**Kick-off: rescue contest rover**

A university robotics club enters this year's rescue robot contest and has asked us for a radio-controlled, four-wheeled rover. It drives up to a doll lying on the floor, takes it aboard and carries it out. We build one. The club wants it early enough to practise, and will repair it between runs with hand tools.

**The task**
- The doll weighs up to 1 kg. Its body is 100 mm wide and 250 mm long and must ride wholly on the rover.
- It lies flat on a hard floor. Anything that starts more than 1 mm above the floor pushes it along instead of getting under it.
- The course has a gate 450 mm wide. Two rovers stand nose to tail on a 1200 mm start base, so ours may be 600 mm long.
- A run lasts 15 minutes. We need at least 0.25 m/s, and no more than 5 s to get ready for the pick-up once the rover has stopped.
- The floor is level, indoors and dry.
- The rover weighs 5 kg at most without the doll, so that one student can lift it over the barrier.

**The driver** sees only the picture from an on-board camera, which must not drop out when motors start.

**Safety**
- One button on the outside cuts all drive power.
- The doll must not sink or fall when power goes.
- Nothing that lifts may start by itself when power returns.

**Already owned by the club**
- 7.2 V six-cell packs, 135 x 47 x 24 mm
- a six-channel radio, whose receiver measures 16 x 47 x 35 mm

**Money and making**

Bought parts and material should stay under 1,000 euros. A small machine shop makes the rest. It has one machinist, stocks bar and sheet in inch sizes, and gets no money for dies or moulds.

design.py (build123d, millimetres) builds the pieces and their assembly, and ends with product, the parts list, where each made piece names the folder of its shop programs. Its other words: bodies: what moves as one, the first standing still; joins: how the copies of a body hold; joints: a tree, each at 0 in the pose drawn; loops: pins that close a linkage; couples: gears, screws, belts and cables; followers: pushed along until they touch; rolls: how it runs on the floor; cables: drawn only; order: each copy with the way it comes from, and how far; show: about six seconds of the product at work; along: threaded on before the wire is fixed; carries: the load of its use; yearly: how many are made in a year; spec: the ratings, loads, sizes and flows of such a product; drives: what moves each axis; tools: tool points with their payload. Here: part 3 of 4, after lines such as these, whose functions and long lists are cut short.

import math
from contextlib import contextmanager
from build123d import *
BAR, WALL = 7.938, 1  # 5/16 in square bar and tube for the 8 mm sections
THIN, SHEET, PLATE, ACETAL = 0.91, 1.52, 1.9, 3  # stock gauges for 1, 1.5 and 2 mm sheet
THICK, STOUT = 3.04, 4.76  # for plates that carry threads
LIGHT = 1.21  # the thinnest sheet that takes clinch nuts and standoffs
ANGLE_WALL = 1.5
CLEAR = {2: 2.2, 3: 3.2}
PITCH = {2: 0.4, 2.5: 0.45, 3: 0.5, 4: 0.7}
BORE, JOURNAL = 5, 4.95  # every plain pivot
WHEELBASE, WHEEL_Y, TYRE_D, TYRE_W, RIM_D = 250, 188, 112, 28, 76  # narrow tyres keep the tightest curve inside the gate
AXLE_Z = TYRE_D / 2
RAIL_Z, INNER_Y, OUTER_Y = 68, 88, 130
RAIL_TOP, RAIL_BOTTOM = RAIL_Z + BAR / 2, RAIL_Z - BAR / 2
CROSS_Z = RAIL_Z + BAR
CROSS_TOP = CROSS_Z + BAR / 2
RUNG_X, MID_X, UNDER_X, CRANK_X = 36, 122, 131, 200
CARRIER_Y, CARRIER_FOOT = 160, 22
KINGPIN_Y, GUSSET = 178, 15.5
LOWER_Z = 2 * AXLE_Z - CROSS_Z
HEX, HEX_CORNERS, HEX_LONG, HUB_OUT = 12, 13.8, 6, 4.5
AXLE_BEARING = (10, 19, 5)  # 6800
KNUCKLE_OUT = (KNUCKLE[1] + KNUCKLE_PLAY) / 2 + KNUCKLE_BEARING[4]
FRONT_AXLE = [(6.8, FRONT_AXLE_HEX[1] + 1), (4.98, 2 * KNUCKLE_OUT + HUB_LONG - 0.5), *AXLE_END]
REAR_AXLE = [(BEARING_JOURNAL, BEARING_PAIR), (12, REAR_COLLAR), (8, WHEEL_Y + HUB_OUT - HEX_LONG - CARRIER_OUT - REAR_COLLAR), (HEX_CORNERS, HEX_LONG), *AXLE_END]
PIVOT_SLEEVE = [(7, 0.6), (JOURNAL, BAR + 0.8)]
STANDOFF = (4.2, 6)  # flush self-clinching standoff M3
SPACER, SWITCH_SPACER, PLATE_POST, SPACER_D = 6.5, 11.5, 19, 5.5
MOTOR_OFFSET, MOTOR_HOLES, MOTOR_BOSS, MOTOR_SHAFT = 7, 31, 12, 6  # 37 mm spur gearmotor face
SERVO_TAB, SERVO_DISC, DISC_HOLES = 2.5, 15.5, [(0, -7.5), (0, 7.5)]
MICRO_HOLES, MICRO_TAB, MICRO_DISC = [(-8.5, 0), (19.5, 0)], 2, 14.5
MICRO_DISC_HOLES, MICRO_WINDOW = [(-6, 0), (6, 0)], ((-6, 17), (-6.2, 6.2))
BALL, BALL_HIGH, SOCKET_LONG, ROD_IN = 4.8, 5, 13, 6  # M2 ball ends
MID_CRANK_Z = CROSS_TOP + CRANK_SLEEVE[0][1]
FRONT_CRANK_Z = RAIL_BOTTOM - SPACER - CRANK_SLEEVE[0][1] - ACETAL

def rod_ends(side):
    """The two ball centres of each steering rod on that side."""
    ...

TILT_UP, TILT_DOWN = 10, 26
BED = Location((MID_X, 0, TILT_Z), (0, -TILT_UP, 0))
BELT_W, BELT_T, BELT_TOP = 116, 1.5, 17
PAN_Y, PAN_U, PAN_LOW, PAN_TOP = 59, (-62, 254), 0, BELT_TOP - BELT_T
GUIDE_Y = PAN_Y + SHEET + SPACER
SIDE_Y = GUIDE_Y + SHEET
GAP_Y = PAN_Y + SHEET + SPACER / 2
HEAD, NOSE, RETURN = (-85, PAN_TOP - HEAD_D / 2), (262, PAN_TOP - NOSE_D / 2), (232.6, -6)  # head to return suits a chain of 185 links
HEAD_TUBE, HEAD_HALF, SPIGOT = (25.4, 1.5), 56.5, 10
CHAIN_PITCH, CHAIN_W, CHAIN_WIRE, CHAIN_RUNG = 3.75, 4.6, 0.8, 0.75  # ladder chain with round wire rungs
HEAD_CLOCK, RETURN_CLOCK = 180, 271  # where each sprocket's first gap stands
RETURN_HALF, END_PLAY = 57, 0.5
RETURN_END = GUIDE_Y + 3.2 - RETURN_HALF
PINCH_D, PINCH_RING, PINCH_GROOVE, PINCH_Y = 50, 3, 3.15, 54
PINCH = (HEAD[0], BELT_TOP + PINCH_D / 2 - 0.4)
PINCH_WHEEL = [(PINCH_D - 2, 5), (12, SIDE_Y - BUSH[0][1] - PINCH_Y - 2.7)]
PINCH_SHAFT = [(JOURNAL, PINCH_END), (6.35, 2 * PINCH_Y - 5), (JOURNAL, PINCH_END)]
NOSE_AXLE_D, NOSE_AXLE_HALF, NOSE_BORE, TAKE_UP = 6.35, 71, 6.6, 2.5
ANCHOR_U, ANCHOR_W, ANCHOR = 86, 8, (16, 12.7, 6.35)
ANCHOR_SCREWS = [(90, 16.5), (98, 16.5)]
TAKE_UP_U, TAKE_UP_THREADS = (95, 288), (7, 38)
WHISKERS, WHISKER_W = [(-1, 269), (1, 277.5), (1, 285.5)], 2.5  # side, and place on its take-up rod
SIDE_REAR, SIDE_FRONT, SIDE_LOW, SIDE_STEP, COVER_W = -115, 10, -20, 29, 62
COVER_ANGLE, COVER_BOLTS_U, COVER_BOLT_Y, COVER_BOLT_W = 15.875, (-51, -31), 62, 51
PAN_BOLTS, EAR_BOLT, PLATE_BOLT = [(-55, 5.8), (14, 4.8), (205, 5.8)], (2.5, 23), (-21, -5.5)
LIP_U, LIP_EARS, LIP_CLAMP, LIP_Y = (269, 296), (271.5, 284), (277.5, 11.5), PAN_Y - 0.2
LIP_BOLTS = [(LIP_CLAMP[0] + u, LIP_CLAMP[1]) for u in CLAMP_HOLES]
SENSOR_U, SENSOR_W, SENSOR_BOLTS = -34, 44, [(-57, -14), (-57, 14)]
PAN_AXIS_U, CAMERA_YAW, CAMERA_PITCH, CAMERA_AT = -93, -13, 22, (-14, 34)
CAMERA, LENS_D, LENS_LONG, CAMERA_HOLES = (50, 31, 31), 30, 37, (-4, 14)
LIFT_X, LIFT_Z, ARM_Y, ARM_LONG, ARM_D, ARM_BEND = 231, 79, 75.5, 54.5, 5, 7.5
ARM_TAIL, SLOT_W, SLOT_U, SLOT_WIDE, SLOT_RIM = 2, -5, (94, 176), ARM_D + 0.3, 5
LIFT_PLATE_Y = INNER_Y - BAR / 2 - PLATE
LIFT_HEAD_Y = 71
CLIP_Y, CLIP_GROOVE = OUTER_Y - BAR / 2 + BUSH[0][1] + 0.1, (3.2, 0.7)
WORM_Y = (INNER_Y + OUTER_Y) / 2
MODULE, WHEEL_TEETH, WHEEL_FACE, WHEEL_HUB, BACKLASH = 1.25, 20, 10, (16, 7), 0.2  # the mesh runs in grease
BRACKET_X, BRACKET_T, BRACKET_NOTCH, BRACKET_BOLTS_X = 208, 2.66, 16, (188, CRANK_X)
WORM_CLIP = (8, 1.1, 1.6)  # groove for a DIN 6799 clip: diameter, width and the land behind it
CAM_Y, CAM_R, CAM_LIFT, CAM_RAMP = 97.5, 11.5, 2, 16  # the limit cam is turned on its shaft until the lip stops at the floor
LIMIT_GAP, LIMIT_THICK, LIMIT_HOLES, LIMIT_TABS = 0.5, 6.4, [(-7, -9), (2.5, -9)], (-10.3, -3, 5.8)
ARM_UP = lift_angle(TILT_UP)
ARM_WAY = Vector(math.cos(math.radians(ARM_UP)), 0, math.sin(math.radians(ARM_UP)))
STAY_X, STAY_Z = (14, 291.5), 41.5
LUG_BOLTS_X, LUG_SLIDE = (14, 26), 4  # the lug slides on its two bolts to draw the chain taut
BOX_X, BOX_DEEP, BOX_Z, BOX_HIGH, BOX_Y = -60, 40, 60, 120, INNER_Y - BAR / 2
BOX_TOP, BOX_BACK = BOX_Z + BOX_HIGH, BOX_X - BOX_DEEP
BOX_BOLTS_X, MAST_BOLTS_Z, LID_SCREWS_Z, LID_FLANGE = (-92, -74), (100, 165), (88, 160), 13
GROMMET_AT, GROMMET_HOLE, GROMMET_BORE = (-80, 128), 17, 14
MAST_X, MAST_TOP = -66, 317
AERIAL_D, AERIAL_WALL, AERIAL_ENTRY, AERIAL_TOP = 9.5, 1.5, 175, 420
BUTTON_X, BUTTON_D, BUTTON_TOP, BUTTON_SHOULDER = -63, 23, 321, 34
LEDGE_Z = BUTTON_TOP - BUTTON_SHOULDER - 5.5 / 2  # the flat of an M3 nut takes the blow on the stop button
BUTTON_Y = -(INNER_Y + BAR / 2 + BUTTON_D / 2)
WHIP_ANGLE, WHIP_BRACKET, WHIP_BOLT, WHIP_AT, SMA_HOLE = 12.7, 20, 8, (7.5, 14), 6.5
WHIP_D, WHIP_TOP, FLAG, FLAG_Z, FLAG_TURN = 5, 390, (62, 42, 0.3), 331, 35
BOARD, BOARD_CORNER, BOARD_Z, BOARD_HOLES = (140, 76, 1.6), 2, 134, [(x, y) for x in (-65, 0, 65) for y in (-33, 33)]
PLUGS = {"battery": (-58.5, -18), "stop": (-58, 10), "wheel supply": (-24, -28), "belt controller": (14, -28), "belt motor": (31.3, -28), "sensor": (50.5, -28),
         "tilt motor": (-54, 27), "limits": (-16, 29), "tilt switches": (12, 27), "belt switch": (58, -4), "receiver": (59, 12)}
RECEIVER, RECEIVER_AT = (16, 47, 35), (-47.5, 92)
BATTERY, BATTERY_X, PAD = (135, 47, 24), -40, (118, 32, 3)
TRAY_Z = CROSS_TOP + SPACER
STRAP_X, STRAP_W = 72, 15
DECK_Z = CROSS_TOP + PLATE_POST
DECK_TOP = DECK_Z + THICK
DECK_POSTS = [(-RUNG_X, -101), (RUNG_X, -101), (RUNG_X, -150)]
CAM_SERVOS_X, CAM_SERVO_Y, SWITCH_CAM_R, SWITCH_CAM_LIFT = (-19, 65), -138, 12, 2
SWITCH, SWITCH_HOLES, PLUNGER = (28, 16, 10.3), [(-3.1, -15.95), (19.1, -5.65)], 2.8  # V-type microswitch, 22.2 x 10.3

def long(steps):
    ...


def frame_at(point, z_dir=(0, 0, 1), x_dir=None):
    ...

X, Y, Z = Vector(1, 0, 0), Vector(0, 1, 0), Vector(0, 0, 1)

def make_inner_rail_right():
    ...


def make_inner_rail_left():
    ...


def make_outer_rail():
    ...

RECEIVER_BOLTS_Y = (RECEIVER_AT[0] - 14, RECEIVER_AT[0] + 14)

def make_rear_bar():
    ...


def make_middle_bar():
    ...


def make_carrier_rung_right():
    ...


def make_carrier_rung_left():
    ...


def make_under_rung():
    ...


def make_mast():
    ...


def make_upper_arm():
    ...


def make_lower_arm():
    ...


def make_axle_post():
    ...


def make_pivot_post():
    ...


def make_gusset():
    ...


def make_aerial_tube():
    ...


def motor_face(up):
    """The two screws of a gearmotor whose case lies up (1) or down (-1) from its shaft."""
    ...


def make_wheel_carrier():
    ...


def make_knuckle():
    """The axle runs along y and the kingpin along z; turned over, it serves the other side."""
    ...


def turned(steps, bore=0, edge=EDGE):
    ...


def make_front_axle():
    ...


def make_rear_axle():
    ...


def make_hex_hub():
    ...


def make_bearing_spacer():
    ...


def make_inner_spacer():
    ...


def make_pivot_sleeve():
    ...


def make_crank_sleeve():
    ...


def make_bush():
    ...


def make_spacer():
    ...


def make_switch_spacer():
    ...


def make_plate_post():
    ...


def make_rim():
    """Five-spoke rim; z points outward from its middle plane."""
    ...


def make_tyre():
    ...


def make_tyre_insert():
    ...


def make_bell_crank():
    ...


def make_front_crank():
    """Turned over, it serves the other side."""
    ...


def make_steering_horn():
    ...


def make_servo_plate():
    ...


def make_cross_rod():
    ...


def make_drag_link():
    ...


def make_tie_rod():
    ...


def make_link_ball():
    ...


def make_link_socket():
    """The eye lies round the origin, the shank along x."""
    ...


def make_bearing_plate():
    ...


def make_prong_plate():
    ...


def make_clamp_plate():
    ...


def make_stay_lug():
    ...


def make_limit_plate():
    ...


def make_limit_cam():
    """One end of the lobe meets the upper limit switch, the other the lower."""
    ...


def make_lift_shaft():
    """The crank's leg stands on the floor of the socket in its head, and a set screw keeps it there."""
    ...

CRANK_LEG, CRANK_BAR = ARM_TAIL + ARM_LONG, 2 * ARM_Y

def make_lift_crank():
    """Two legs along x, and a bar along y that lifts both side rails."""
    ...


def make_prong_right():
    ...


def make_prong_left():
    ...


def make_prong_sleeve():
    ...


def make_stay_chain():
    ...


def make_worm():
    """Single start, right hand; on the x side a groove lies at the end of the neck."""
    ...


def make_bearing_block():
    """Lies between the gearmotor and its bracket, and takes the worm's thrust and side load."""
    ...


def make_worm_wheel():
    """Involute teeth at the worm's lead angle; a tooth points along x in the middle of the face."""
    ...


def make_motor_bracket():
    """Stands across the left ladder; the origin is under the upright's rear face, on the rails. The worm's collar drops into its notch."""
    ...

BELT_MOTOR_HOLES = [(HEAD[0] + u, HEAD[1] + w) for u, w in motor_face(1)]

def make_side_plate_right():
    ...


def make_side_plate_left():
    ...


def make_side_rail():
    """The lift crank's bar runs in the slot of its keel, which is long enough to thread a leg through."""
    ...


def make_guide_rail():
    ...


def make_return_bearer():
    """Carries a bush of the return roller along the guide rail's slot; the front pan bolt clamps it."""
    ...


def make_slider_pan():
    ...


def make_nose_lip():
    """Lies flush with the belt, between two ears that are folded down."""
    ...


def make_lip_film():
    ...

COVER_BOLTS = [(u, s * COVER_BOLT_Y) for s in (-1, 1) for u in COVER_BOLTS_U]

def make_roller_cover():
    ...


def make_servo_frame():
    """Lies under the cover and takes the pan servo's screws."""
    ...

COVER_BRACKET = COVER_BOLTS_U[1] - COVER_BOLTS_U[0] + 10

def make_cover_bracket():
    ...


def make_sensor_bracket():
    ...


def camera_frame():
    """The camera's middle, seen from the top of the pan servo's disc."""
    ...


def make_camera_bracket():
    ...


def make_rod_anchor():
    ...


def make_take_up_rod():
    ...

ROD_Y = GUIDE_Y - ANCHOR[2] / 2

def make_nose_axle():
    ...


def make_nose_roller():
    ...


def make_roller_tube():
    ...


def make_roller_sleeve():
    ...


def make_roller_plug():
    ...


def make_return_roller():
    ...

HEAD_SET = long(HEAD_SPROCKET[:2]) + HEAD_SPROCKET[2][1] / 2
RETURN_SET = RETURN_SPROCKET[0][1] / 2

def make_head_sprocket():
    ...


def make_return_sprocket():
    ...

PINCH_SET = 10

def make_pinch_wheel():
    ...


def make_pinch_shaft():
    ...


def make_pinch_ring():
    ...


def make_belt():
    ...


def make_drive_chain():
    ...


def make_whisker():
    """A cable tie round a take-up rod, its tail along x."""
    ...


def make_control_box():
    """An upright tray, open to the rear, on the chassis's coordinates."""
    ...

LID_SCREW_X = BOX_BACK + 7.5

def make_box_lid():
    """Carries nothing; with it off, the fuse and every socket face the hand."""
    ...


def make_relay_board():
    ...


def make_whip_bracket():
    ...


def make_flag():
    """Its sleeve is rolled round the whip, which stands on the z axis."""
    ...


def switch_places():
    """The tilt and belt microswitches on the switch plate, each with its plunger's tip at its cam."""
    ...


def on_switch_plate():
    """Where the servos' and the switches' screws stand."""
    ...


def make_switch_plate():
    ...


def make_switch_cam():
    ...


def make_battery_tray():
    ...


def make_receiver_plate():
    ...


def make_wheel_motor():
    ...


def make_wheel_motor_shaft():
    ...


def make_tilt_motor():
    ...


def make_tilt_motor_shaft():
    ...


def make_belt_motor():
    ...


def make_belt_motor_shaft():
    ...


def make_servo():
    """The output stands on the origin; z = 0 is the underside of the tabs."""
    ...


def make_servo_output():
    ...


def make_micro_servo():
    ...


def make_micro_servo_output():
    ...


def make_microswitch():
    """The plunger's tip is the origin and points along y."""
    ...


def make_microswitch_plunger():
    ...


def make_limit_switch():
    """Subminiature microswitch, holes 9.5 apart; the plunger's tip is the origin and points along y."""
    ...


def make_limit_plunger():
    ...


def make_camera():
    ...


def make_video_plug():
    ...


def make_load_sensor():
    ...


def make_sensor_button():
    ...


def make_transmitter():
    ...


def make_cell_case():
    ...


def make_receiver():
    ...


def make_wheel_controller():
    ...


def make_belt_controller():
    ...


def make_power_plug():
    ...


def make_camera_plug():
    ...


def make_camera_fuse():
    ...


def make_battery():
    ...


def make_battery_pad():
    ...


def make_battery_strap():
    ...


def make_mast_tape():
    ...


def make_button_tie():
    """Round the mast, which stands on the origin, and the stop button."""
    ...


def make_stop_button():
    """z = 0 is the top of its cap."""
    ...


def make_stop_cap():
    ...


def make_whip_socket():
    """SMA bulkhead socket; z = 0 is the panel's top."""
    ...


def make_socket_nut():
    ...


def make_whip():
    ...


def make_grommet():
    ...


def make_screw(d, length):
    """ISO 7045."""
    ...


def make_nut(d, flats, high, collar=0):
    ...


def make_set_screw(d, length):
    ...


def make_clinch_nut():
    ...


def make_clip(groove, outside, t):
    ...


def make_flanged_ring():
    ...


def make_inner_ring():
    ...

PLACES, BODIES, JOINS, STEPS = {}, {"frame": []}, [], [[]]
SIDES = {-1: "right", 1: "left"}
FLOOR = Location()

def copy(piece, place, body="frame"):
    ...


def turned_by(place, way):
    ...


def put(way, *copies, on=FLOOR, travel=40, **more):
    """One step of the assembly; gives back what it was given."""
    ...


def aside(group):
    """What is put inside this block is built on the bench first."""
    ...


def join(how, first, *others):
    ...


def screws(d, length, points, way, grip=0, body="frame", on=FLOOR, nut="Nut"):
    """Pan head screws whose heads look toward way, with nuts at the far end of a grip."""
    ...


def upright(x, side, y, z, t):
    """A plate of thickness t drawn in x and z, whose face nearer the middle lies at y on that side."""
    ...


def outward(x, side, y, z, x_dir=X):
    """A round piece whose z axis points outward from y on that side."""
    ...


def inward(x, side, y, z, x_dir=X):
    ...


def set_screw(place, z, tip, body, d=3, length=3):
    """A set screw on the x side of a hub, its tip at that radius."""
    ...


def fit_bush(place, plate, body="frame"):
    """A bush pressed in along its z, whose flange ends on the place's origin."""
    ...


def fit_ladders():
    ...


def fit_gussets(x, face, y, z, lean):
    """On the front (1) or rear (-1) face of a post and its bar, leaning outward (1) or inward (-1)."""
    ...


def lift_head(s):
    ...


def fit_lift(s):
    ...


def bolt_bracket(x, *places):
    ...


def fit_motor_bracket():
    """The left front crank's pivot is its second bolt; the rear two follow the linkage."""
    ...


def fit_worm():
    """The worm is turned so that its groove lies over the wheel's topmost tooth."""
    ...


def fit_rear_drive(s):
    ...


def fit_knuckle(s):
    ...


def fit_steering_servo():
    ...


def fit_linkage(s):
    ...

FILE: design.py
def fit_stay(s):
    rear, front = [(x, s * LIFT_PLATE_Y, STAY_Z) for x in STAY_X]
    with aside(f"{SIDES[s]} stay"):
        put(None, copy("Stay lug", upright(STAY_X[0], s, LIFT_PLATE_Y, RAIL_Z, PLATE)))
        put(s * Y, copy("Stay chain", upright(STAY_X[0], s, LIFT_PLATE_Y + PLATE, STAY_Z, CHAIN_W)))
        screws(2, 10, [rear], -s * Y, PLATE + CHAIN_W)
    put(-Z, f"@{SIDES[s]} stay", travel=45)
    screws(3, 14, [(x, s * LIFT_PLATE_Y, RAIL_Z) for x in LUG_BOLTS_X], -s * Y, BAR + PLATE)
    screws(2, 10, [front], -s * Y, PLATE + CHAIN_W)


def bed_plate(piece, s, y):
    return copy(piece, BED * upright(0, s, y, 0, SHEET), "bed")


def bed_bolts(d, length, s, y, points, grip):
    screws(d, length, [(u, s * y, w) for u, w in points], s * Y, grip, "bed", BED)


def head_end(s):
    return BED * outward(HEAD[0], s, HEAD_HALF - SPIGOT, HEAD[1], X.rotate(Axis.Y, -HEAD_CLOCK))


def build_rollers():
    with aside("head roller"):
        middle = BED * outward(HEAD[0], 1, 0, HEAD[1])
        shell = put(None, copy("Roller tube", middle, "head roller"))
        for s, piece in ((-1, "Head sprocket"), (1, "Roller plug")):
            join("press", shell, put(s * Y, copy(piece, head_end(s), "head roller")))
        join("glue", shell, put(Y, copy("Roller sleeve", middle, "head roller"), travel=130))
    with aside("return roller"):
        put(None, copy("Return roller", BED * outward(RETURN[0], 1, -RETURN_HALF - RETURN_END, RETURN[1]), "return roller"))
        sprocket = BED * outward(RETURN[0], -1, RETURN_HALF, RETURN[1], X.rotate(Axis.Y, -RETURN_CLOCK))
        put(-Y, copy("Return sprocket", sprocket, "return roller"))
        set_screw(sprocket, RETURN_SET, JOURNAL / 2, "return roller", 2.5)
    with aside("pinch wheels"):
        put(None, copy("Pinch shaft", BED * outward(PINCH[0], 1, -long(PINCH_SHAFT) / 2, PINCH[1]), "pinch wheels"))
        for s in SIDES:
            place = BED * outward(PINCH[0], s, PINCH_Y - PINCH_WHEEL[0][1] / 2, PINCH[1], Z)
            put(s * Y, copy("Pinch wheel", place, "pinch wheels"))
            set_screw(place, PINCH_SET, JOURNAL / 2, "pinch wheels", length=4)
            put(None, copy("Pinch ring", place * Pos(0, 0, PINCH_WHEEL[0][1] / 2), "pinch wheels"), in_place="opened")  # stretched over the rim


def build_cover():
    top = COVER_W + THIN
    with aside("cover"):
        put(None, copy("Roller cover", BED * Pos(0, 0, COVER_W), "bed"))
        middle = sum(COVER_BOLTS_U) / 2
        put(-Z, *[copy("Cover bracket", BED * frame_at((middle - s * COVER_BRACKET / 2, s * SIDE_Y, COVER_W), -Z, s * X), "bed") for s in SIDES], on=BED)
        screws(3, 6, [(*p, COVER_W - ANGLE_WALL) for p in COVER_BOLTS], -Z, ANGLE_WALL + THIN, "bed", BED)
        with aside("sensor"):
            put(None, copy("Sensor bracket", BED, "bed"))
            put(X, copy("Load sensor", SENSOR_FRAME, "bed"), copy("Sensor button", SENSOR_FRAME, "sensor button"), on=BED)
            screws(2, 5, [(SENSOR_U - THIN, s * 5, SENSOR_W) for s in SIDES], -X, body="bed", on=BED)
        put(-Z, "@sensor", on=BED)
        screws(3, 6, [(*p, COVER_W - THIN) for p in SENSOR_BOLTS], -Z, 2 * THIN, "bed", BED)
        servo = BED * frame_at((PAN_AXIS_U, 0, top), Z, Y)
        put(Z, copy("Micro servo", servo, "bed"), copy("Micro servo output", PAN_FRAME, "camera"), on=BED)
        put(-Z, copy("Servo frame", servo * Pos(0, 0, -THIN - THICK), "bed"), on=BED)
        screws(2, 6, [(*hole, MICRO_TAB) for hole in MICRO_HOLES], Z, body="bed", on=servo)


SENSOR_FRAME = BED * frame_at((SENSOR_U, 0, SENSOR_W), X)
PAN_FRAME = BED * Location((PAN_AXIS_U, 0, COVER_W + THIN), (0, 0, CAMERA_YAW))
CAMERA_FRAME = PAN_FRAME * Pos(0, 0, MICRO_DISC) * camera_frame()


CRANK_PIN = Vector(LIFT_X, 0, LIFT_Z) + ARM_WAY * ARM_LONG


def thread_crank():
    """The crank passes both slots with its legs laid forward, and they are then swung down."""
    place = frame_at(Vector(LIFT_X, -ARM_Y, LIFT_Z) - ARM_WAY * ARM_TAIL, ARM_WAY.cross(Y), ARM_WAY)
    put(Y, copy("Lift crank", place, "lift crank"), travel=CRANK_BAR + 10, turn={"at": list(CRANK_PIN), "axis": list(-Y), "angle": 180 + TILT_UP - ARM_UP})


def fit_lip():
    lip = put(Z, copy("Nose lip", BED, "bed"), on=BED)
    for s in SIDES:
        put(-s * Y, copy("Clamp plate", BED * inward(LIP_CLAMP[0], s, PAN_Y - THIN, LIP_CLAMP[1]), "bed"), travel=10)
        bed_bolts(2, 6, s, PAN_Y + SHEET, LIP_BOLTS, 0)
    join("glue", lip, put(Z, copy("Lip film", BED * Pos(0, 0, BELT_TOP), "bed"), on=BED))  # double-sided tape


def take_up_nut(s, way):
    return copy("Nut M3", BED * frame_at((NOSE[0] + way * NOSE_AXLE_D / 2, s * ROD_Y, NOSE[1]), way * X), "bed")


def feed_take_up(s):
    """Anchor, rod and inner nut are screwed together on the bench, and go through the nose axle from behind; gives the rod."""
    with aside(f"{SIDES[s]} take-up"):
        put(None, copy("Rod anchor", BED * frame_at((ANCHOR_U, s * ROD_Y, ANCHOR_W), -Y), "bed"))
        rod = put(X, copy("Take-up rod", BED * frame_at((TAKE_UP_U[0], s * ROD_Y, NOSE[1]), X), "bed"), on=BED, travel=10)
        put(X, take_up_nut(s, -1), on=BED, travel=TAKE_UP_THREADS[1])
    put(s * Y, take_up_nut(s, 1))  # held before the axle, and run down the thread as the rod comes through
    put(None, f"@{SIDES[s]} take-up", path=[[round(v, 4) for v in move] for move in (turned_by(BED, -X * TAKE_UP_THREADS[1]), s * Y * 40)])
    return rod


def build_bed_side(s):
    with aside(f"{SIDES[s]} bed side"):
        guide = put(None, bed_plate("Guide rail", s, GUIDE_Y))
        join("press", guide, put(-s * Y, copy("Clinch nut", BED * inward(0, s, GUIDE_Y, 0), "bed")))
        fit_bush(BED * outward(RETURN[0], s, GUIDE_Y, RETURN[1]), put(s * Y, bed_plate("Return bearer", s, SIDE_Y)), "bed")
        plate = put(s * Y, bed_plate(f"Side plate {SIDES[s]}", s, SIDE_Y))
        bed_bolts(3, 6, s, SIDE_Y + SHEET, [PLATE_BOLT], 2 * SHEET)
        fit_bush(BED * outward(PINCH[0], s, SIDE_Y, PINCH[1]), plate, "bed")
        if s > 0:
            fit_bush(BED * outward(HEAD[0], s, SIDE_Y, HEAD[1]), plate, "bed")
        else:
            motor = BED * inward(HEAD[0], s, SIDE_Y + SHEET, HEAD[1], -X)
            put(-Y, copy("Belt motor", motor, "bed"), copy("Belt motor shaft", motor, "head roller"))
            screws(3, 6, [(u, -SIDE_Y, w) for u, w in BELT_MOTOR_HOLES], Y, body="bed", on=BED)
    return f"@{SIDES[s]} bed side"


def build_bed():
    build_rollers()
    build_cover()
    with aside("bed"):
        pan = put(None, copy("Slider pan", BED, "bed"))
        for s in SIDES:
            join("press", pan, *put(-s * Y, *[copy("Clinch nut", BED * inward(u, s, PAN_Y - LIGHT, w), "bed") for u, w in PAN_BOLTS]))
            put(s * Y, bed_plate("Side rail", s, PAN_Y))
        put(Z, copy("Nose roller", BED * outward(NOSE[0], 1, 0, NOSE[1]), "nose roller"), on=BED)
        put(Y, copy("Nose axle", BED * outward(NOSE[0], 1, 0, NOSE[1]), "bed"), travel=145)
        put(-Z, "@return roller", on=BED)
        put(-X, "@head roller", on=BED)
        put(None, copy("Belt", BED * frame_at((0, 0, 0), -Y), "bed"), in_place="wound")  # drawn round the rollers as a strip and spliced
        put(Z, "@pinch wheels", on=BED)
        fit_lip()
        rods = {}
        for s in SIDES:
            rods[s] = feed_take_up(s)
            put(s * Y, *[copy("Spacer", BED * outward(u, s, PAN_Y + SHEET, w), "bed") for u, w in (*PAN_BOLTS, EAR_BOLT)])
            put(s * Y, build_bed_side(s))
            bed_bolts(3, 14, s, SIDE_Y, PAN_BOLTS[1:2], 0)
            bed_bolts(3, 16, s, SIDE_Y + SHEET, PAN_BOLTS[::2], 0)
            bed_bolts(3, 14, s, SIDE_Y + SHEET, [EAR_BOLT], SIDE_Y + SHEET - PAN_Y)
            bed_bolts(2, 6, s, SIDE_Y, ANCHOR_SCREWS, 0)
        for s, u in WHISKERS:
            join("tie", rods[s], put(None, copy("Whisker", BED * frame_at((u - WHISKER_W / 2, s * ROD_Y, NOSE[1]), X), "bed"), in_place="tied"))
        set_screw(head_end(-1), HEAD_SET, MOTOR_SHAFT / 2 - 0.5, "head roller", length=4)
        thread_crank()
        put(Z, "@cover", on=BED)
        for s in SIDES:
            bed_bolts(3, 6, s, SIDE_Y + SHEET, [(u, COVER_BOLT_W) for u in COVER_BOLTS_U], SHEET + ANGLE_WALL)
        put(Z, copy("Camera bracket", PAN_FRAME * Pos(0, 0, MICRO_DISC), "camera"), on=BED)
        screws(2, 5, [(*hole, MICRO_DISC + SHEET) for hole in MICRO_DISC_HOLES], Z, body="camera", on=PAN_FRAME)
        camera = put(Z, copy("Camera", CAMERA_FRAME, "camera"), on=BED)
        screws(3, 6, [(x, CAMERA[1] / 2 + SHEET, 0) for x in CAMERA_HOLES], Y, body="camera", on=CAMERA_FRAME)
        join("press", camera, put(-X, copy("Video plug", CAMERA_FRAME * frame_at((5 - CAMERA[0] / 2, 0, 5), -X), "camera"), on=CAMERA_FRAME))  # held by the socket's spring contacts


def hang_bed():
    """The bed comes down between the posts, and the crank's legs into the heads of the lift shafts."""
    for s in SIDES:
        put(-s * Y, copy("Pivot sleeve", BED * outward(0, s, SIDE_Y + SHEET, 0), "bed"), travel=12)
    put(None, "@bed", path=[[round(v, 4) for v in move] for move in (ARM_WAY * 9, Z * 150)])
    for s in SIDES:
        bed_bolts(3, 16, s, SIDE_Y + SHEET + long(PIVOT_SLEEVE), [(0, 0)], 0)
        set_screw(lift_head(s) * Rot(0, 0, 90), ARM_Y - LIFT_HEAD_Y, ARM_D / 2, "lift crank", 2.5)
    put(None, copy("Drive chain", BED * frame_at((0, -GAP_Y, 0), -Y), "bed"), in_place="wound")  # laid round both sprockets and hooked shut


BOARD_FRAME = frame_at((BOX_X - STANDOFF[1], 0, BOARD_Z), -X, -Y)
WHIP_FRAME = Pos(MAST_X + BAR / 2 + WHIP_AT[0], -INNER_Y - BAR / 2 + WHIP_AT[1], MAST_TOP)


def fit_box():
    with aside("box"):
        box = put(None, copy("Control box", FLOOR))
        join("press", box, *put(X, *[copy("Standoff", BOARD_FRAME * Pos(*hole, -STANDOFF[1])) for hole in BOARD_HOLES]))
    put(Z, "@box", travel=130)
    for s in SIDES:
        screws(3, 12, [(x, s * (INNER_Y + BAR / 2), RAIL_Z) for x in BOX_BOLTS_X], s * Y, BAR + LIGHT)
        put(s * Y, copy("Grommet", outward(GROMMET_AT[0], s, BOX_Y - LIGHT - 1.5, GROMMET_AT[1])))
    mast, aerial = put(Z, copy("Mast", frame_at((MAST_X, -INNER_Y, 0), X, Z)), copy("Aerial tube", Pos(MAST_X, BOX_Y + AERIAL_D / 2, 0)))
    screws(3, 12, [(MAST_X, -BOX_Y - BAR, z) for z in MAST_BOLTS_Z], -Y, BAR + LIGHT)
    screws(3, 14, [(MAST_X, BOX_Y + AERIAL_D, z) for z in MAST_BOLTS_Z], Y, AERIAL_D + LIGHT)
    join("glue", box, *put(-X, copy("Wheel controller", frame_at((BOX_X - LIGHT, 25, 77), -X, Y)), copy("Belt controller", frame_at((BOX_X - LIGHT, -30, 77), -X, Y))))  # double-sided tape
    put(-X, copy("Relay board", BOARD_FRAME))
    screws(3, 6, [(*hole, BOARD[2]) for hole in BOARD_HOLES], Z, on=BOARD_FRAME)
    with aside("lid"):
        lid = put(None, copy("Box lid", FLOOR))
        for s in SIDES:
            join("press", lid, *put(-s * Y, *[copy("Clinch nut", inward(LID_SCREW_X, s, BOX_Y - 2 * LIGHT, z)) for z in LID_SCREWS_Z]))
    put(-X, "@lid")
    for s in SIDES:
        screws(3, 5, [(LID_SCREW_X, s * BOX_Y, z) for z in LID_SCREWS_Z], s * Y)
    on_top = {"Transmitter": (-76, -7), "Cell case": (-76, 65), "Camera plug": (-79, 41), "Camera fuse": (-93, 40)}
    join("glue", box, *put(Z, *[copy(piece, Pos(*at, BOX_TOP)) for piece, at in on_top.items()]))  # self-adhesive hook-and-loop pads: each peels off by hand
    put(X, copy("Whip bracket", frame_at((MAST_X + BAR / 2, -INNER_Y - BAR / 2, MAST_TOP), -Z, Y)))
    screws(3, 14, [(MAST_X + BAR / 2 + ANGLE_WALL, -INNER_Y, MAST_TOP - WHIP_BOLT)], X, BAR + ANGLE_WALL)
    put(-Z, copy("Whip socket", WHIP_FRAME))
    put(Z, copy("Socket nut", WHIP_FRAME))
    whip = put(Z, copy("Whip", WHIP_FRAME * Pos(0, 0, 4)))
    join("glue", whip, put(Z, copy("Flag", WHIP_FRAME * Location((0, 0, FLAG_Z - MAST_TOP), (0, 0, FLAG_TURN)))))  # clear tape
    screws(3, 12, [(MAST_X, -BOX_Y, LEDGE_Z)], Y, BAR)
    button = Pos(BUTTON_X, BUTTON_Y, BUTTON_TOP)
    body, _ = put(-Y, copy("Stop button", button), copy("Stop cap", button, "stop cap"))
    join("tie", put(None, copy("Button tie", Pos(MAST_X, -INNER_Y, MAST_TOP - 17)), in_place="tied"), mast, body)
    join("glue", put(None, copy("Mast tape", Pos(MAST_X, -INNER_Y, 232)), in_place="wound"), mast)

def fit_radio_gear():
    back = -RUNG_X - BAR / 2
    plate = put(Z, copy("Receiver plate", frame_at((back - SHEET, RECEIVER_AT[0], CROSS_Z), X, Y)))
    screws(3, 14, [(back + BAR, y, CROSS_Z) for y in RECEIVER_BOLTS_Y], X, BAR + SHEET)
    join("glue", plate, put(X, copy("Receiver", Pos(back + RECEIVER[0] / 2, *RECEIVER_AT)), travel=10))  # double-sided tape
    put(Z, *[copy("Plate post", Pos(x, y, CROSS_TOP)) for x, y in DECK_POSTS])
    put(Z, copy("Switch plate", Pos(0, 0, DECK_Z)))
    screws(3, 35, [(x, y, DECK_TOP) for x, y in DECK_POSTS], Z, DECK_TOP - RAIL_TOP)
    servo_screws, switch_screws = on_switch_plate()
    for x, name, turn, place in zip(CAM_SERVOS_X, ("tilt", "belt"), (0, 180), switch_places()):
        output = Location((x, CAM_SERVO_Y, DECK_TOP), (0, 0, turn))
        put(Z, copy("Servo", frame_at((x, CAM_SERVO_Y, DECK_TOP), Z, Y)), copy("Servo output", output, f"{name} cam"))
    screws(3, 6, [(*p, DECK_TOP + SERVO_TAB) for p in servo_screws], Z)
    put(Z, *[copy("Switch spacer", Pos(*p, DECK_TOP)) for p in switch_screws])
    for x, name, turn, place in zip(CAM_SERVOS_X, ("tilt", "belt"), (0, 180), switch_places()):
        output = Location((x, CAM_SERVO_Y, DECK_TOP + SERVO_DISC), (0, 0, turn))
        put(Z, copy("Switch cam", output, f"{name} cam"))
        put(Z, copy("Microswitch", place), copy("Microswitch plunger", place, f"{name} plunger"))
        if name == "belt":
            screws(2, 6, [(*hole, ACETAL) for hole in DISC_HOLES], Z, body="belt cam", on=output)
    screws(3, 25, [(*p, DECK_TOP + SWITCH_SPACER + SWITCH[2]) for p in switch_screws[2:]], Z)
    fit_raise_switch(switch_screws[:2])


def fit_raise_switch(posts):
    """A second cam, turned over, and a second switch lie on the tilt pair: stick one way lowers the bed, the other way raises it, and centred it stands."""
    output, high = Pos(CAM_SERVOS_X[0], CAM_SERVO_Y, DECK_TOP + SERVO_DISC), 2 * ACETAL + SPACER
    put(Z, *[copy("Spacer", output * Pos(*hole, ACETAL), "tilt cam") for hole in DISC_HOLES])
    put(Z, copy("Switch cam", output * frame_at((0, 0, high), -Z), "tilt cam"))
    screws(2, 16, [(*hole, high) for hole in DISC_HOLES], Z, body="tilt cam", on=output)
    place = switch_places()[0] * Pos(0, 0, SWITCH[2])
    put(Z, copy("Microswitch", place), copy("Microswitch plunger", place, "raise plunger"))
    screws(3, 35, [(*p, DECK_TOP + SWITCH_SPACER + 2 * SWITCH[2]) for p in posts], Z)


BATTERY_Z = TRAY_Z + SHEET + PAD[2] + BATTERY[2] / 2


def fit_battery():
    join("glue", "Battery tray-1", put(Z, copy("Battery pad", Pos(31, WORM_Y, TRAY_Z + SHEET))))
    pack = put(Z, copy("Battery", Pos(BATTERY_X, WORM_Y, BATTERY_Z)))
    join("tie", put(None, copy("Battery strap", frame_at((STRAP_X, WORM_Y, BATTERY_Z), X, Y)), in_place="wound"), pack, "Battery tray-1")  # closed by its hooks and loops
    put(Z, copy("Power plug", POWER_PLUG))


POWER_PLUG = Location((-88, 114, 124), (0, 0, 30))


def fit_wheel(s, x, end, spin):
    body = f"{end} {SIDES[s]} wheel"
    hub, middle = outward(x, s, KINGPIN_Y + KNUCKLE_OUT, AXLE_Z, -Z), outward(x, s, WHEEL_Y, AXLE_Z, -Z)
    with aside(body):
        rim = put(None, copy("Rim", middle * Rot(0, 0, spin), body))
        put(s * Y, copy("Tyre insert", middle, body), travel=45)
        join("glue", rim, put(None, copy("Tyre", middle, body), in_place="opened"))  # stretched over the insert and the rim
    if end == "front":
        put(s * Y, copy("Hex hub", hub, body))
    put(s * Y, f"@{body}")
    put(s * Y, copy("Wheel nut", middle * Pos(0, 0, HUB_OUT + 3), body))


fit_ladders()
fit_steering_servo()
for s in SIDES:
    fit_rear_drive(s)
    fit_knuckle(s)
fit_gussets(WHEELBASE, -1, OUTER_Y, LOWER_Z, 1)
for s in SIDES:
    fit_lift(s)
fit_motor_bracket()
for s in SIDES:
    fit_linkage(s)
    fit_stay(s)
bolt_bracket(BRACKET_BOLTS_X[0], INNER_Y, OUTER_Y)
fit_worm()
fit_radio_gear()
build_bed()
hang_bed()
fit_box()
fit_battery()
for s in SIDES:
    fit_wheel(s, 0, "rear", 60)
    fit_wheel(s, WHEELBASE, "front", 0)


def placed(piece, shape):
    return [place * shape for place in PLACES[piece]]


if __name__ == "__main__":
    assembly = Compound(children=[
        *placed("Inner rail right", make_inner_rail_right()),  # Inner rail right
        *placed("Inner rail left", make_inner_rail_left()),  # Inner rail left
        *placed("Outer rail", make_outer_rail()),  # Outer rail
        *placed("Rear bar", make_rear_bar()),  # Rear bar
        *placed("Middle bar", make_middle_bar()),  # Middle bar
        *placed("Carrier rung right", make_carrier_rung_right()),  # Carrier rung right
        *placed("Carrier rung left", make_carrier_rung_left()),  # Carrier rung left
        *placed("Upper arm", make_upper_arm()),  # Upper arm
        *placed("Spacer", make_spacer()),  # Spacer
        *placed("Battery tray", make_battery_tray()),  # Battery tray
        *placed("Axle post", make_axle_post()),  # Axle post
        *placed("Pivot post", make_pivot_post()),  # Pivot post
        *placed("Gusset", make_gusset()),  # Gusset
        *placed("Servo plate", make_servo_plate()),  # Servo plate
        *placed("Servo", make_servo()),  # Servo
        *placed("Servo output", make_servo_output()),  # Servo output
        *placed("Steering horn", make_steering_horn()),  # Steering horn
        *placed("Wheel carrier", make_wheel_carrier()),  # Wheel carrier
        *placed("Axle bearing outer", turned([AXLE_BEARING[1:]], 13)),  # Axle bearing outer
        *placed("Axle bearing inner", turned([(12.9, AXLE_BEARING[2])], AXLE_BEARING[0], 0)),  # Axle bearing inner
        *placed("Wheel motor", make_wheel_motor()),  # Wheel motor
        *placed("Wheel motor shaft", make_wheel_motor_shaft()),  # Wheel motor shaft
        *placed("Rear axle", make_rear_axle()),  # Rear axle
        *placed("Inner spacer", make_inner_spacer()),  # Inner spacer
        *placed("Knuckle", make_knuckle()),  # Knuckle
        *placed("Knuckle bearing outer", make_flanged_ring()),  # Knuckle bearing outer
        *placed("Knuckle bearing inner", make_inner_ring()),  # Knuckle bearing inner
        *placed("Bearing spacer", make_bearing_spacer()),  # Bearing spacer
        *placed("Front axle", make_front_axle()),  # Front axle
        *placed("Pivot sleeve", make_pivot_sleeve()),  # Pivot sleeve
        *placed("Lower arm", make_lower_arm()),  # Lower arm
        *placed("Bearing plate", make_bearing_plate()),  # Bearing plate
        *placed("Bush", make_bush()),  # Bush
        *placed("Prong plate", make_prong_plate()),  # Prong plate
        *placed("Prong right", make_prong_right()),  # Prong right
        *placed("Clamp plate", make_clamp_plate()),  # Clamp plate
        *placed("Prong sleeve", make_prong_sleeve()),  # Prong sleeve
        *placed("Lift shaft", make_lift_shaft()),  # Lift shaft
        *placed("Prong left", make_prong_left()),  # Prong left
        *placed("Limit plate", make_limit_plate()),  # Limit plate
        *placed("Limit switch", make_limit_switch()),  # Limit switch
        *placed("Limit plunger", make_limit_plunger()),  # Limit plunger
        *placed("Worm wheel", make_worm_wheel()),  # Worm wheel
        *placed("Limit cam", make_limit_cam()),  # Limit cam
        *placed("Motor bracket", make_motor_bracket()),  # Motor bracket
        *placed("Crank sleeve", make_crank_sleeve()),  # Crank sleeve
        *placed("Bell crank", make_bell_crank()),  # Bell crank
        *placed("Front crank", make_front_crank()),  # Front crank
        *placed("Cross rod", make_cross_rod()),  # Cross rod
        *placed("Link socket", make_link_socket()),  # Link socket
        *placed("Link ball", make_link_ball()),  # Link ball
        *placed("Tie rod", make_tie_rod()),  # Tie rod
        *placed("Drag link", make_drag_link()),  # Drag link
        *placed("Under rung", make_under_rung()),  # Under rung
        *placed("Stay lug", make_stay_lug()),  # Stay lug
        *placed("Stay chain", make_stay_chain()),  # Stay chain
        *placed("Tilt motor", make_tilt_motor()),  # Tilt motor
        *placed("Tilt motor shaft", make_tilt_motor_shaft()),  # Tilt motor shaft
        *placed("Worm", make_worm()),  # Worm
        *placed("Bearing block", make_bearing_block()),  # Bearing block
        *placed("Receiver plate", make_receiver_plate()),  # Receiver plate
        *placed("Receiver", make_receiver()),  # Receiver
        *placed("Plate post", make_plate_post()),  # Plate post
        *placed("Switch plate", make_switch_plate()),  # Switch plate
        *placed("Switch spacer", make_switch_spacer()),  # Switch spacer
        *placed("Switch cam", make_switch_cam()),  # Switch cam
        *placed("Microswitch", make_microswitch()),  # Microswitch
        *placed("Microswitch plunger", make_microswitch_plunger()),  # Microswitch plunger
        *placed("Roller tube", make_roller_tube()),  # Roller tube
        *placed("Head sprocket", make_head_sprocket()),  # Head sprocket
        *placed("Roller plug", make_roller_plug()),  # Roller plug
        *placed("Roller sleeve", make_roller_sleeve()),  # Roller sleeve
        *placed("Return roller", make_return_roller()),  # Return roller
        *placed("Return sprocket", make_return_sprocket()),  # Return sprocket
        *placed("Pinch shaft", make_pinch_shaft()),  # Pinch shaft
        *placed("Pinch wheel", make_pinch_wheel()),  # Pinch wheel
        *placed("Pinch ring", make_pinch_ring()),  # Pinch ring
        *placed("Roller cover", make_roller_cover()),  # Roller cover
        *placed("Cover bracket", make_cover_bracket()),  # Cover bracket
        *placed("Sensor bracket", make_sensor_bracket()),  # Sensor bracket
        *placed("Load sensor", make_load_sensor()),  # Load sensor
        *placed("Sensor button", make_sensor_button()),  # Sensor button
        *placed("Micro servo", make_micro_servo()),  # Micro servo
        *placed("Micro servo output", make_micro_servo_output()),  # Micro servo output
        *placed("Servo frame", make_servo_frame()),  # Servo frame
        *placed("Slider pan", make_slider_pan()),  # Slider pan
        *placed("Side rail", make_side_rail()),  # Side rail
        *placed("Nose roller", make_nose_roller()),  # Nose roller
        *placed("Nose axle", make_nose_axle()),  # Nose axle
        *placed("Belt", make_belt()),  # Belt
        *placed("Guide rail", make_guide_rail()),  # Guide rail
        *placed("Return bearer", make_return_bearer()),  # Return bearer
        *placed("Clinch nut", make_clinch_nut()),  # Clinch nut
        *placed("Standoff", turned([STANDOFF], 3, 0)),  # Standoff
        *placed("Rod anchor", make_rod_anchor()),  # Rod anchor
        *placed("Side plate right", make_side_plate_right()),  # Side plate right
        *placed("Belt motor", make_belt_motor()),  # Belt motor
        *placed("Belt motor shaft", make_belt_motor_shaft()),  # Belt motor shaft
        *placed("Take-up rod", make_take_up_rod()),  # Take-up rod
        *placed("Whisker", make_whisker()),  # Whisker
        *placed("Side plate left", make_side_plate_left()),  # Side plate left
        *placed("Lift crank", make_lift_crank()),  # Lift crank
        *placed("Nose lip", make_nose_lip()),  # Nose lip
        *placed("Lip film", make_lip_film()),  # Lip film
        *placed("Camera bracket", make_camera_bracket()),  # Camera bracket
        *placed("Camera", make_camera()),  # Camera
        *placed("Video plug", make_video_plug()),  # Video plug
        *placed("Drive chain", make_drive_chain()),  # Drive chain
        *placed("Control box", make_control_box()),  # Control box
        *placed("Grommet", make_grommet()),  # Grommet
        *placed("Mast", make_mast()),  # Mast
        *placed("Aerial tube", make_aerial_tube()),  # Aerial tube
        *placed("Wheel controller", make_wheel_controller()),  # Wheel controller
        *placed("Belt controller", make_belt_controller()),  # Belt controller
        *placed("Box lid", make_box_lid()),  # Box lid
        *placed("Relay board", make_relay_board()),  # Relay board
        *placed("Transmitter", make_transmitter()),  # Transmitter
        *placed("Cell case", make_cell_case()),  # Cell case
        *placed("Camera plug", make_camera_plug()),  # Camera plug
        *placed("Camera fuse", make_camera_fuse()),  # Camera fuse
        *placed("Whip bracket", make_whip_bracket()),  # Whip bracket
        *placed("Whip socket", make_whip_socket()),  # Whip socket
        *placed("Socket nut", make_socket_nut()),  # Socket nut
        *placed("Whip", make_whip()),  # Whip
        *placed("Flag", make_flag()),  # Flag
        *placed("Stop button", make_stop_button()),  # Stop button
        *placed("Stop cap", make_stop_cap()),  # Stop cap
        *placed("Button tie", make_button_tie()),  # Button tie
        *placed("Mast tape", make_mast_tape()),  # Mast tape
        *placed("Battery pad", make_battery_pad()),  # Battery pad
        *placed("Battery", make_battery()),  # Battery
        *placed("Battery strap", make_battery_strap()),  # Battery strap
        *placed("Power plug", make_power_plug()),  # Power plug
        *placed("Rim", make_rim()),  # Rim
        *placed("Tyre insert", make_tyre_insert()),  # Tyre insert
        *placed("Tyre", make_tyre()),  # Tyre
        *placed("Hex hub", make_hex_hub()),  # Hex hub
        *placed("Nut M3", make_nut(3, 5.5, 2.4)),  # Nut M3
        *placed("Lock nut M3", make_nut(3, 5.5, 2.4, 1.6)),  # Lock nut M3
        *placed("Nut M2", make_nut(2, 4, 1.6)),  # Nut M2
        *placed("Set screw M3x4", make_set_screw(3, 4)),  # Set screw M3x4
        *placed("E-clip", make_clip(CLIP_GROOVE[0], 7, 0.6)),  # E-clip
        *placed("Worm clip", make_clip(WORM_CLIP[0], 16, 1)),  # Worm clip
        *placed("Cross pin", turned([(2, WHEEL_HUB[0])], edge=0.2)),  # Cross pin
        *placed("Set screw M2.5x8", make_set_screw(2.5, 8)),  # Set screw M2.5x8
        *placed("Washer M3", turned([(7, 0.5)], CLEAR[3], 0)),  # Washer M3
        *placed("Set screw M2.5x3", make_set_screw(2.5, 3)),  # Set screw M2.5x3
        *placed("Wheel nut", make_nut(4, 7, 3.2, 1.8)),  # Wheel nut
        *placed("Screw M2x5", make_screw(2, 5)),  # Screw M2x5
        *placed("Screw M2x6", make_screw(2, 6)),  # Screw M2x6
        *placed("Screw M2x8", make_screw(2, 8)),  # Screw M2x8
        *placed("Screw M2x10", make_screw(2, 10)),  # Screw M2x10
        *placed("Screw M2x12", make_screw(2, 12)),  # Screw M2x12
        *placed("Screw M2x16", make_screw(2, 16)),  # Screw M2x16
        *placed("Screw M3x5", make_screw(3, 5)),  # Screw M3x5
        *placed("Screw M3x6", make_screw(3, 6)),  # Screw M3x6
        *placed("Screw M3x12", make_screw(3, 12)),  # Screw M3x12
        *placed("Screw M3x14", make_screw(3, 14)),  # Screw M3x14
        *placed("Screw M3x16", make_screw(3, 16)),  # Screw M3x16
        *placed("Screw M3x20", make_screw(3, 20)),  # Screw M3x20
        *placed("Screw M3x25", make_screw(3, 25)),  # Screw M3x25
        *placed("Screw M3x30", make_screw(3, 30)),  # Screw M3x30
        *placed("Screw M3x35", make_screw(3, 35)),  # Screw M3x35
    ])

# ================================================================ The product
EXTRUDED, SHEET_ALLOY, MILLED, STEEL = "aluminium 6063-T6", "aluminium 5052-H32", "aluminium 6061-T6", "free-cutting steel 11SMnPb30"
MADE = [
    (EXTRUDED, "aluminium", ["Inner rail right", "Inner rail left", "Outer rail", "Rear bar", "Middle bar", "Carrier rung right", "Carrier rung left", "Under rung", "Mast", "Upper arm", "Lower arm",
                             "Axle post", "Pivot post", "Cover bracket", "Whip bracket", "Rod anchor", "Roller tube"]),
    (SHEET_ALLOY, "aluminium", ["Gusset", "Servo plate", "Servo frame", "Clamp plate", "Bearing plate", "Prong plate", "Stay lug", "Limit plate", "Motor bracket", "Side plate right", "Side plate left", "Side rail", "Guide rail",
                                "Return bearer", "Limit cam", "Slider pan", "Nose lip", "Roller cover", "Sensor bracket", "Camera bracket", "Control box", "Box lid", "Switch plate", "Battery tray", "Receiver plate"]),
    (MILLED, "aluminium", ["Wheel carrier", "Bearing block", "Knuckle", "Hex hub", "Bearing spacer", "Inner spacer", "Spacer", "Switch spacer", "Plate post", "Roller plug", "Head sprocket", "Return roller", "Pinch wheel", "Pinch shaft"]),
    (STEEL, "steel", ["Front axle", "Rear axle", "Lift shaft", "Nose axle"]),
    (STEEL, "blackened steel", ["Worm"]),
    ("brass C360", "brass", ["Pivot sleeve", "Crank sleeve", "Bush", "Return sprocket"]),
    ("brass C260", "brass", ["Cross rod", "Drag link", "Tie rod", "Take-up rod", "Lift crank", "Prong right", "Prong left"]),
    ("acetal (POM)", "black plastic", ["Bell crank", "Front crank", "Steering horn", "Switch cam"]),
    ("acetal (POM)", "#2a78c0 plastic", ["Worm wheel"]),
    ("acetal (POM)", "white plastic", ["Nose roller"]),
    ("PVC", "#2f78b8 plastic", ["Aerial tube"]),
    ("PET", "white plastic", ["Flag"]),
    ("PET", "clear", ["Lip film"]),
    ("FR4", "green plastic", ["Relay board"]),
]


def thread(d, start, end, male=False):
    return {"male": male, "d": d, "pitch": PITCH[d], "from": list(start), "to": list(end)}


def bought(name, material, finish, grams, threads=()):
    return {"bought": name, "material": material, "finish": finish, "grams": grams, **({"threads": list(threads)} if threads else {})}


def unit(name, fixed, moving):
    """A bought unit that moves: (piece, material, finish, grams, threads) of its two parts."""
    return {part[0]: bought(name, *part[1:]) for part in (fixed, moving)}


MOTOR_THREADS = [thread(3, (*at, 0), (*at, -7)) for at in motor_face(1)]
PIECES = {name: {"folder": name.lower().replace(" ", "_").replace("-", "_"), "material": material, "finish": finish} for material, finish, names in MADE for name in names} | {
    **unit("37 mm DC gear motor 7.2 V 8 W, 120:1, 50 rpm, 0.7 N m", ("Wheel motor", "steel", "zinc steel", 165, MOTOR_THREADS), ("Wheel motor shaft", "steel", "steel", 6)),
    **unit("37 mm DC gear motor 7.2 V 7 W, 50:1, 120 rpm, 0.25 N m", ("Tilt motor", "steel", "zinc steel", 175, MOTOR_THREADS), ("Tilt motor shaft", "steel", "steel", 6)),
    **unit("37 mm flat DC gear motor 7.2 V 3 W, 200:1, 30 rpm, 0.35 N m", ("Belt motor", "steel", "zinc steel", 85, MOTOR_THREADS), ("Belt motor shaft", "steel", "steel", 6)),
    **unit("standard hobby servo 5 V, 0.4 N m, with aluminium disc horn", ("Servo", "ABS", "black plastic", 41),
           ("Servo output", "aluminium", "black paint", 3, [thread(2, (*at, SERVO_DISC), (*at, SERVO_DISC - 3)) for at in DISC_HOLES])),
    **unit("micro hobby servo 5 V, 0.15 N m, with aluminium disc horn", ("Micro servo", "ABS", "black plastic", 10),
           ("Micro servo output", "aluminium", "black paint", 2, [thread(2, (*at, MICRO_DISC), (*at, MICRO_DISC - 3)) for at in MICRO_DISC_HOLES])),
    **unit("V-type microswitch, changeover, 10 A", ("Microswitch", "bakelite", "black plastic", 6), ("Microswitch plunger", "PA6", "red plastic", 0.2)),
    **unit("subminiature microswitch, changeover, 5 A", ("Limit switch", "PBT-GF30", "black plastic", 1.6), ("Limit plunger", "PA6", "red plastic", 0.1)),
    **unit("latching stop switch, normally closed, 24 V 3 A", ("Stop button", "PA6", "black plastic", 20), ("Stop cap", "PC", "#d8201a plastic", 3)),
    **unit("19 mm push switch, normally closed, 3 A, 0.3 N", ("Load sensor", "brass", "chrome", 14, [thread(2, (0, s * 5, 0), (0, s * 5, 6)) for s in SIDES]), ("Sensor button", "PA6", "black plastic", 0.5)),
    **unit("ball end M2 with 4.8 mm ball", ("Link ball", "brass", "brass", 0.5), ("Link socket", "PA6", "black plastic", 0.3, [thread(2, (SOCKET_LONG, 0, 0), (SOCKET_LONG - ROD_IN - 1, 0, 0))])),
    **unit("flanged ball bearing MF115ZZ 5 x 11 x 4", ("Knuckle bearing outer", "steel", "steel", 1.3), ("Knuckle bearing inner", "steel", "steel", 0.5)),
    "Axle bearing outer": {"bought": "BEARING 6800"},
    "Axle bearing inner": {"bought": "BEARING 6800"},
    "Rim": bought("five-spoke model-car rim 76 x 26, 12 mm hex", "PA6", "white plastic", 26),
    "Tyre": bought("studded model-car tyre 112 x 28", "rubber", "black rubber", 50),
    "Tyre insert": bought("foam insert for a 112 x 28 tyre", "foam", "grey plastic", 5),
    "Belt": bought("foamed waffle belting 116 x 1.5, spliced endless", "rubber", "#f5a952 rubber", 55),
    "Roller sleeve": bought("rubber tube 25.4 x 1.3", "rubber", "black rubber", 15),
    "Pinch ring": {"bought": "ORING 44x3"},
    "Drive chain": bought("ladder chain, 3.75 pitch, 185 links", "steel", "blackened steel", 12),
    "Stay chain": bought("ladder chain, 3.75 pitch, with end eyes", "steel", "blackened steel", 5),
    "Prong sleeve": bought("heat-shrink tube 6 mm", "rubber", "black rubber", 1),
    "Whisker": bought("cable tie 2.5 mm", "PA6", "#3a2c20 plastic", 0.2),
    "Button tie": bought("cable tie 3.6 mm", "PA6", "white plastic", 0.8),
    "Mast tape": bought("PVC tape", "PVC", "black plastic", 0.3),
    "Battery strap": bought("hook-and-loop strap 15 mm", "fabric", "black rubber", 2),
    "Battery pad": bought("self-adhesive foam tape 32 x 3", "foam", "black rubber", 1),
    "Grommet": bought("cable grommet 14 mm for a 17 mm hole", "rubber", "black rubber", 1),
    "Battery": bought("NiCd battery pack, six SC cells, 7.2 V 1700 mAh", "PVC", "#b89c3c plastic", 320),
    "Power plug": bought("two-pole battery plug and socket 15 A", "PA6", "white plastic", 5),
    "Cell case": bought("battery case with sliding lid, four AA cells and switch, 6 V", "ABS", "black plastic", 125),
    "Camera fuse": bought("sleeved in-line resettable fuse 1 A", "PVC", "black plastic", 0.5),
    "Camera plug": bought("two-pole plug and socket 3 A", "PA6", "yellow plastic", 3),
    "Camera": bought("CCD camera with CS lens, 6 V 1 W", "aluminium", "black paint", 125, [thread(3, (x, CAMERA[1] / 2, 0), (x, CAMERA[1] / 2 - 6, 0)) for x in CAMERA_HOLES]),
    "Video plug": bought("video and supply plug", "brass", "chrome", 8),
    "Transmitter": bought("video transmitter 6 V 1 W", "aluminium", "black paint", 55),
    "Whip socket": bought("SMA bulkhead socket", "brass", "brass", 4, [{"male": True, "d": 6.35, "pitch": 0.706, "from": [0, 0, 0], "to": [0, 0, 9]}]),
    "Socket nut": bought("SMA nut 1/4-36", "brass", "brass", 0.5, [{"male": False, "d": 6.35, "pitch": 0.706, "from": [0, 0, 0], "to": [0, 0, 2]}]),
    "Whip": bought("SMA whip aerial", "TPE", "black plastic", 6, [{"male": False, "d": 6.35, "pitch": 0.706, "from": [0, 0, 0], "to": [0, 0, 5]}]),
    "Receiver": bought("six-channel radio receiver 5 V", "ABS", "#1f5fc0 plastic", 24),
    "Wheel controller": bought("reversing speed controller 7.2 V 20 A", "ABS", "black plastic", 45),
    "Belt controller": bought("forward speed controller 7.2 V 5 A", "ABS", "black plastic", 12),
    "Nut M2": {"bought": "ISO4032 M2"},
    "Nut M3": {"bought": "ISO4032 M3"},
    "Lock nut M3": {"bought": "ISO10511 M3"},
    "Clinch nut": {"bought": "CLINCH M3"},
    "Wheel nut": {"bought": "ISO10511 M4"},
    "Washer M3": {"bought": "ISO7089 M3"},
    "E-clip": {"bought": "DIN6799 3.2"},
    "Worm clip": {"bought": "DIN6799 8"},
    "Standoff": {"bought": "STANDOFF M3x6"},
    "Cross pin": {"bought": "ISO2338 2x16"},
    **{name: {"bought": f"ISO7045 {name.split()[-1]}"} for name in PLACES if name.startswith("Screw")},
    **{name: {"bought": f"ISO4026 {name.split()[-1]}"} for name in PLACES if name.startswith("Set screw")},
}
for name, steps in (("Front axle", FRONT_AXLE), ("Rear axle", REAR_AXLE)):
    PIECES[name]["threads"] = [thread(4, (0, 0, long(steps)), (0, 0, long(steps[:-1])), male=True)]


def on_bed(u, y, w):
    return list((BED * Pos(u, y, w)).position)


def joint(name, kind, on, moves, at, axis, **more):
    return {"name": name, "type": kind, "on": on, "moves": moves, "at": list(at), "axis": list(axis), **more}


def side_joints(s):
    side, ends = SIDES[s], rod_ends(s)
    return [
        joint(f"rear {side} wheel", "hinge", "frame", f"rear {side} wheel", (0, s * CARRIER_Y, AXLE_Z), Y),
        joint(f"{side} kingpin", "hinge", "frame", f"{side} knuckle", (WHEELBASE, s * KINGPIN_Y, AXLE_Z), Z),
        joint(f"front {side} wheel", "hinge", f"{side} knuckle", f"front {side} wheel", (WHEELBASE, s * KINGPIN_Y, AXLE_Z), Y),
        joint(f"{side} middle crank", "hinge", "frame", f"{side} middle crank", (MID_X, s * OUTER_Y, MID_CRANK_Z + ACETAL / 2), Z),
        joint(f"{side} front crank", "hinge", "frame", f"{side} front crank", (CRANK_X, s * OUTER_Y, FRONT_CRANK_Z + ACETAL / 2), Z),
        *[joint(f"{side} {rod}", "ball", on, f"{side} {rod}", ends[rod][0], Z)
          for rod, on in (("cross rod", "steering horn"), ("drag link", f"{side} middle crank"), ("tie rod", f"{side} front crank"))],
    ]


def side_loops(s):
    side, ends = SIDES[s], rod_ends(s)
    return [{"type": "ball", "between": [f"{side} {rod}", f"{side} {to}"], "at": list(ends[rod][1]), "axis": list(Z)}
            for rod, to in (("cross rod", "middle crank"), ("drag link", "front crank"), ("tie rod", "knuckle"))]


def plunger_joint(name, piece, number, travel):
    place = PLACES[piece][number - 1]
    return joint(name, "slide", "frame", name, place.position, turned_by(place, Y), range=travel)


def drive(name, case, output, rated, peak, speed, **more):
    return {"joint": name, "by": [case, output], "rated": rated, "peak": peak, "speed": speed, **more}


LIMIT_TRAVEL, SWITCH_TRAVEL = CAM_LIFT - LIMIT_GAP, SWITCH_CAM_LIFT


def cable(d, finish, *points):
    """A smooth run through points on the frame, or (body, point) on another body."""
    held = [(p[0], Vector(p[1])) if isinstance(p[0], str) else ("frame", Vector(p)) for p in points]
    legs = [(b - a).normalized() for (_, a), (_, b) in zip(held, held[1:])]
    ways = [(a + b).normalized() for a, b in zip([legs[0], *legs], [*legs, legs[-1]])]
    return {"d": d, "finish": finish, "through": [[body, [round(v, 2) for v in p], [round(v, 3) for v in way]] for (body, p), way in zip(held, ways)]}


def twin(d, colours, apart, *points, starts=((), ()), ends=((), ())):
    """Two wires side by side, so far to each side of the points, each from its own start to its own end."""
    shifted = lambda p, s: (p[0], Vector(p[1]) + Vector(apart) * s) if isinstance(p[0], str) else tuple(Vector(p) + Vector(apart) * s)
    return [cable(d, colour, *start, *[shifted(p, s) for p in points], *end) for colour, s, start, end in zip(colours, (1, -1), starts, ends)]


def tabs(piece, number, sizes, body="frame"):
    """Straight onto the two solder tabs of a gearmotor."""
    back = -sizes[0] - sizes[2] - 3
    return [[(body, (PLACES[piece][number - 1] * Pos(s * 10, MOTOR_OFFSET, z)).position) for z in (back - 5, back)] for s in (1, -1)]


def bed(u, y, w):
    return ("bed", on_bed(u, y, w))


def plug(name, pin=0):
    """From a socket of the relay board straight off it; pin is the way from the socket's middle to the contact."""
    return [tuple((BOARD_FRAME * Pos(pin, 0) * Pos(*PLUGS[name], z)).position) for z in (BOARD[2], 20)]


def limit_tab(number):
    """Straight onto the middle tab of a limit switch."""
    return [tuple((PLACES["Limit switch"][number - 1] * Pos(LIMIT_TABS[1], y)).position) for y in (-21, -15)]


def gate(s, a, b):
    """Out through the grommet on that side, at one of its nine places."""
    return [(GROMMET_AT[0] + 3.8 * a, s * y, GROMMET_AT[1] + 3.8 * b) for y in (BOX_Y - 9, BOX_Y + 9)]


def socket(k):
    """Down into one of the receiver's sockets."""
    return [(-36 + k % 3 * 4, -70 + k // 3 * 1.8, z) for z in (134, RECEIVER_AT[1] + RECEIVER[2] - 5)]


RED, BLACK, WHITE, BLUE, PALE, PURPLE, PINK = (f"{colour} plastic" for colour in ("#d8261e", "black", "white", "#4a86c8", "#b8d0ec", "#6a3a8e", "#d04068"))
SERVO_LEAD = (PURPLE, BLACK)
SENSOR_LOOP = [(68, -97, 148), (24, -134, 133), (-6, -172, 130), (-36, -150, 162), (-54, -116, 222), (-58, -109, 252), (-68, -110, 258), (-77, -108, 240), (-80, -106, 170)]
VIDEO_OUT = [("camera", list((CAMERA_FRAME * Pos(-CAMERA[0] / 2 - x, 0, 5)).position)) for x in (16, 22)]

# Supply rails
#   7.2 V from the pack, 11 A at most, 15 A fuse on the relay board. Behind the main relay, whose coil runs through the stop button, it feeds:
#     the wheel controller (20 A) -> both wheel motors, 3 A each at stall; they face opposite ways, so the right one's leads are crossed
#     the belt controller (5 A) -> belt reversing relay -> load sensor with its diode -> 0.5 A resettable fuse -> belt motor with its clamp diode, 1.2 A at stall
#     the tilt's interlock relay -> H-bridge with a 1.25 A current limiter -> 0.5 A resettable fuse -> tilt motor
#   5 V, 3 A from the board's low-dropout converter -> receiver -> steering, camera and two cam servos, and both controllers' signal leads
#     the belt cam's microswitch closes the coil of the reversing relay: at rest the belt loads, pressed it unloads
#     the tilt cam's two microswitches ask for up or down, each through its limit switch; with neither pressed the bridge brakes the motor
#     the interlock relay pulls in only with both at rest, and then holds itself, so the bed cannot start when power returns
#   6 V, 0.4 A from the cell case, through a 1 A resettable fuse and a keyed plug -> transmitter -> camera
CABLES = [
    *[cable(2.6, colour, (BATTERY_X, WORM_Y + y, BATTERY_Z), (-50, WORM_Y + y, BATTERY_Z + 2), (-64, 122 + y, 122), *[tuple((POWER_PLUG * Pos(x, y, 4.5)).position) for x in (18, 13)]) for colour, y in ((PINK, -3), (BLACK, 3))],
    cable(3.2, RED, *plug("battery"), *gate(1, -1, -1), (-104, 96, 126), *[tuple((POWER_PLUG * Pos(x, 0, 4.5)).position) for x in (-22, -13)]),
    cable(2.8, RED, *plug("wheel supply"), (-90, 42, 98), (-78, 58, 82), (-68, 55, 77), (-68, 46, 77)),
    cable(2.6, RED, *plug("belt controller"), (-90, -10, 94), (-78, -6, 82), (-66, -8, 77), (-66, -16, 77)),
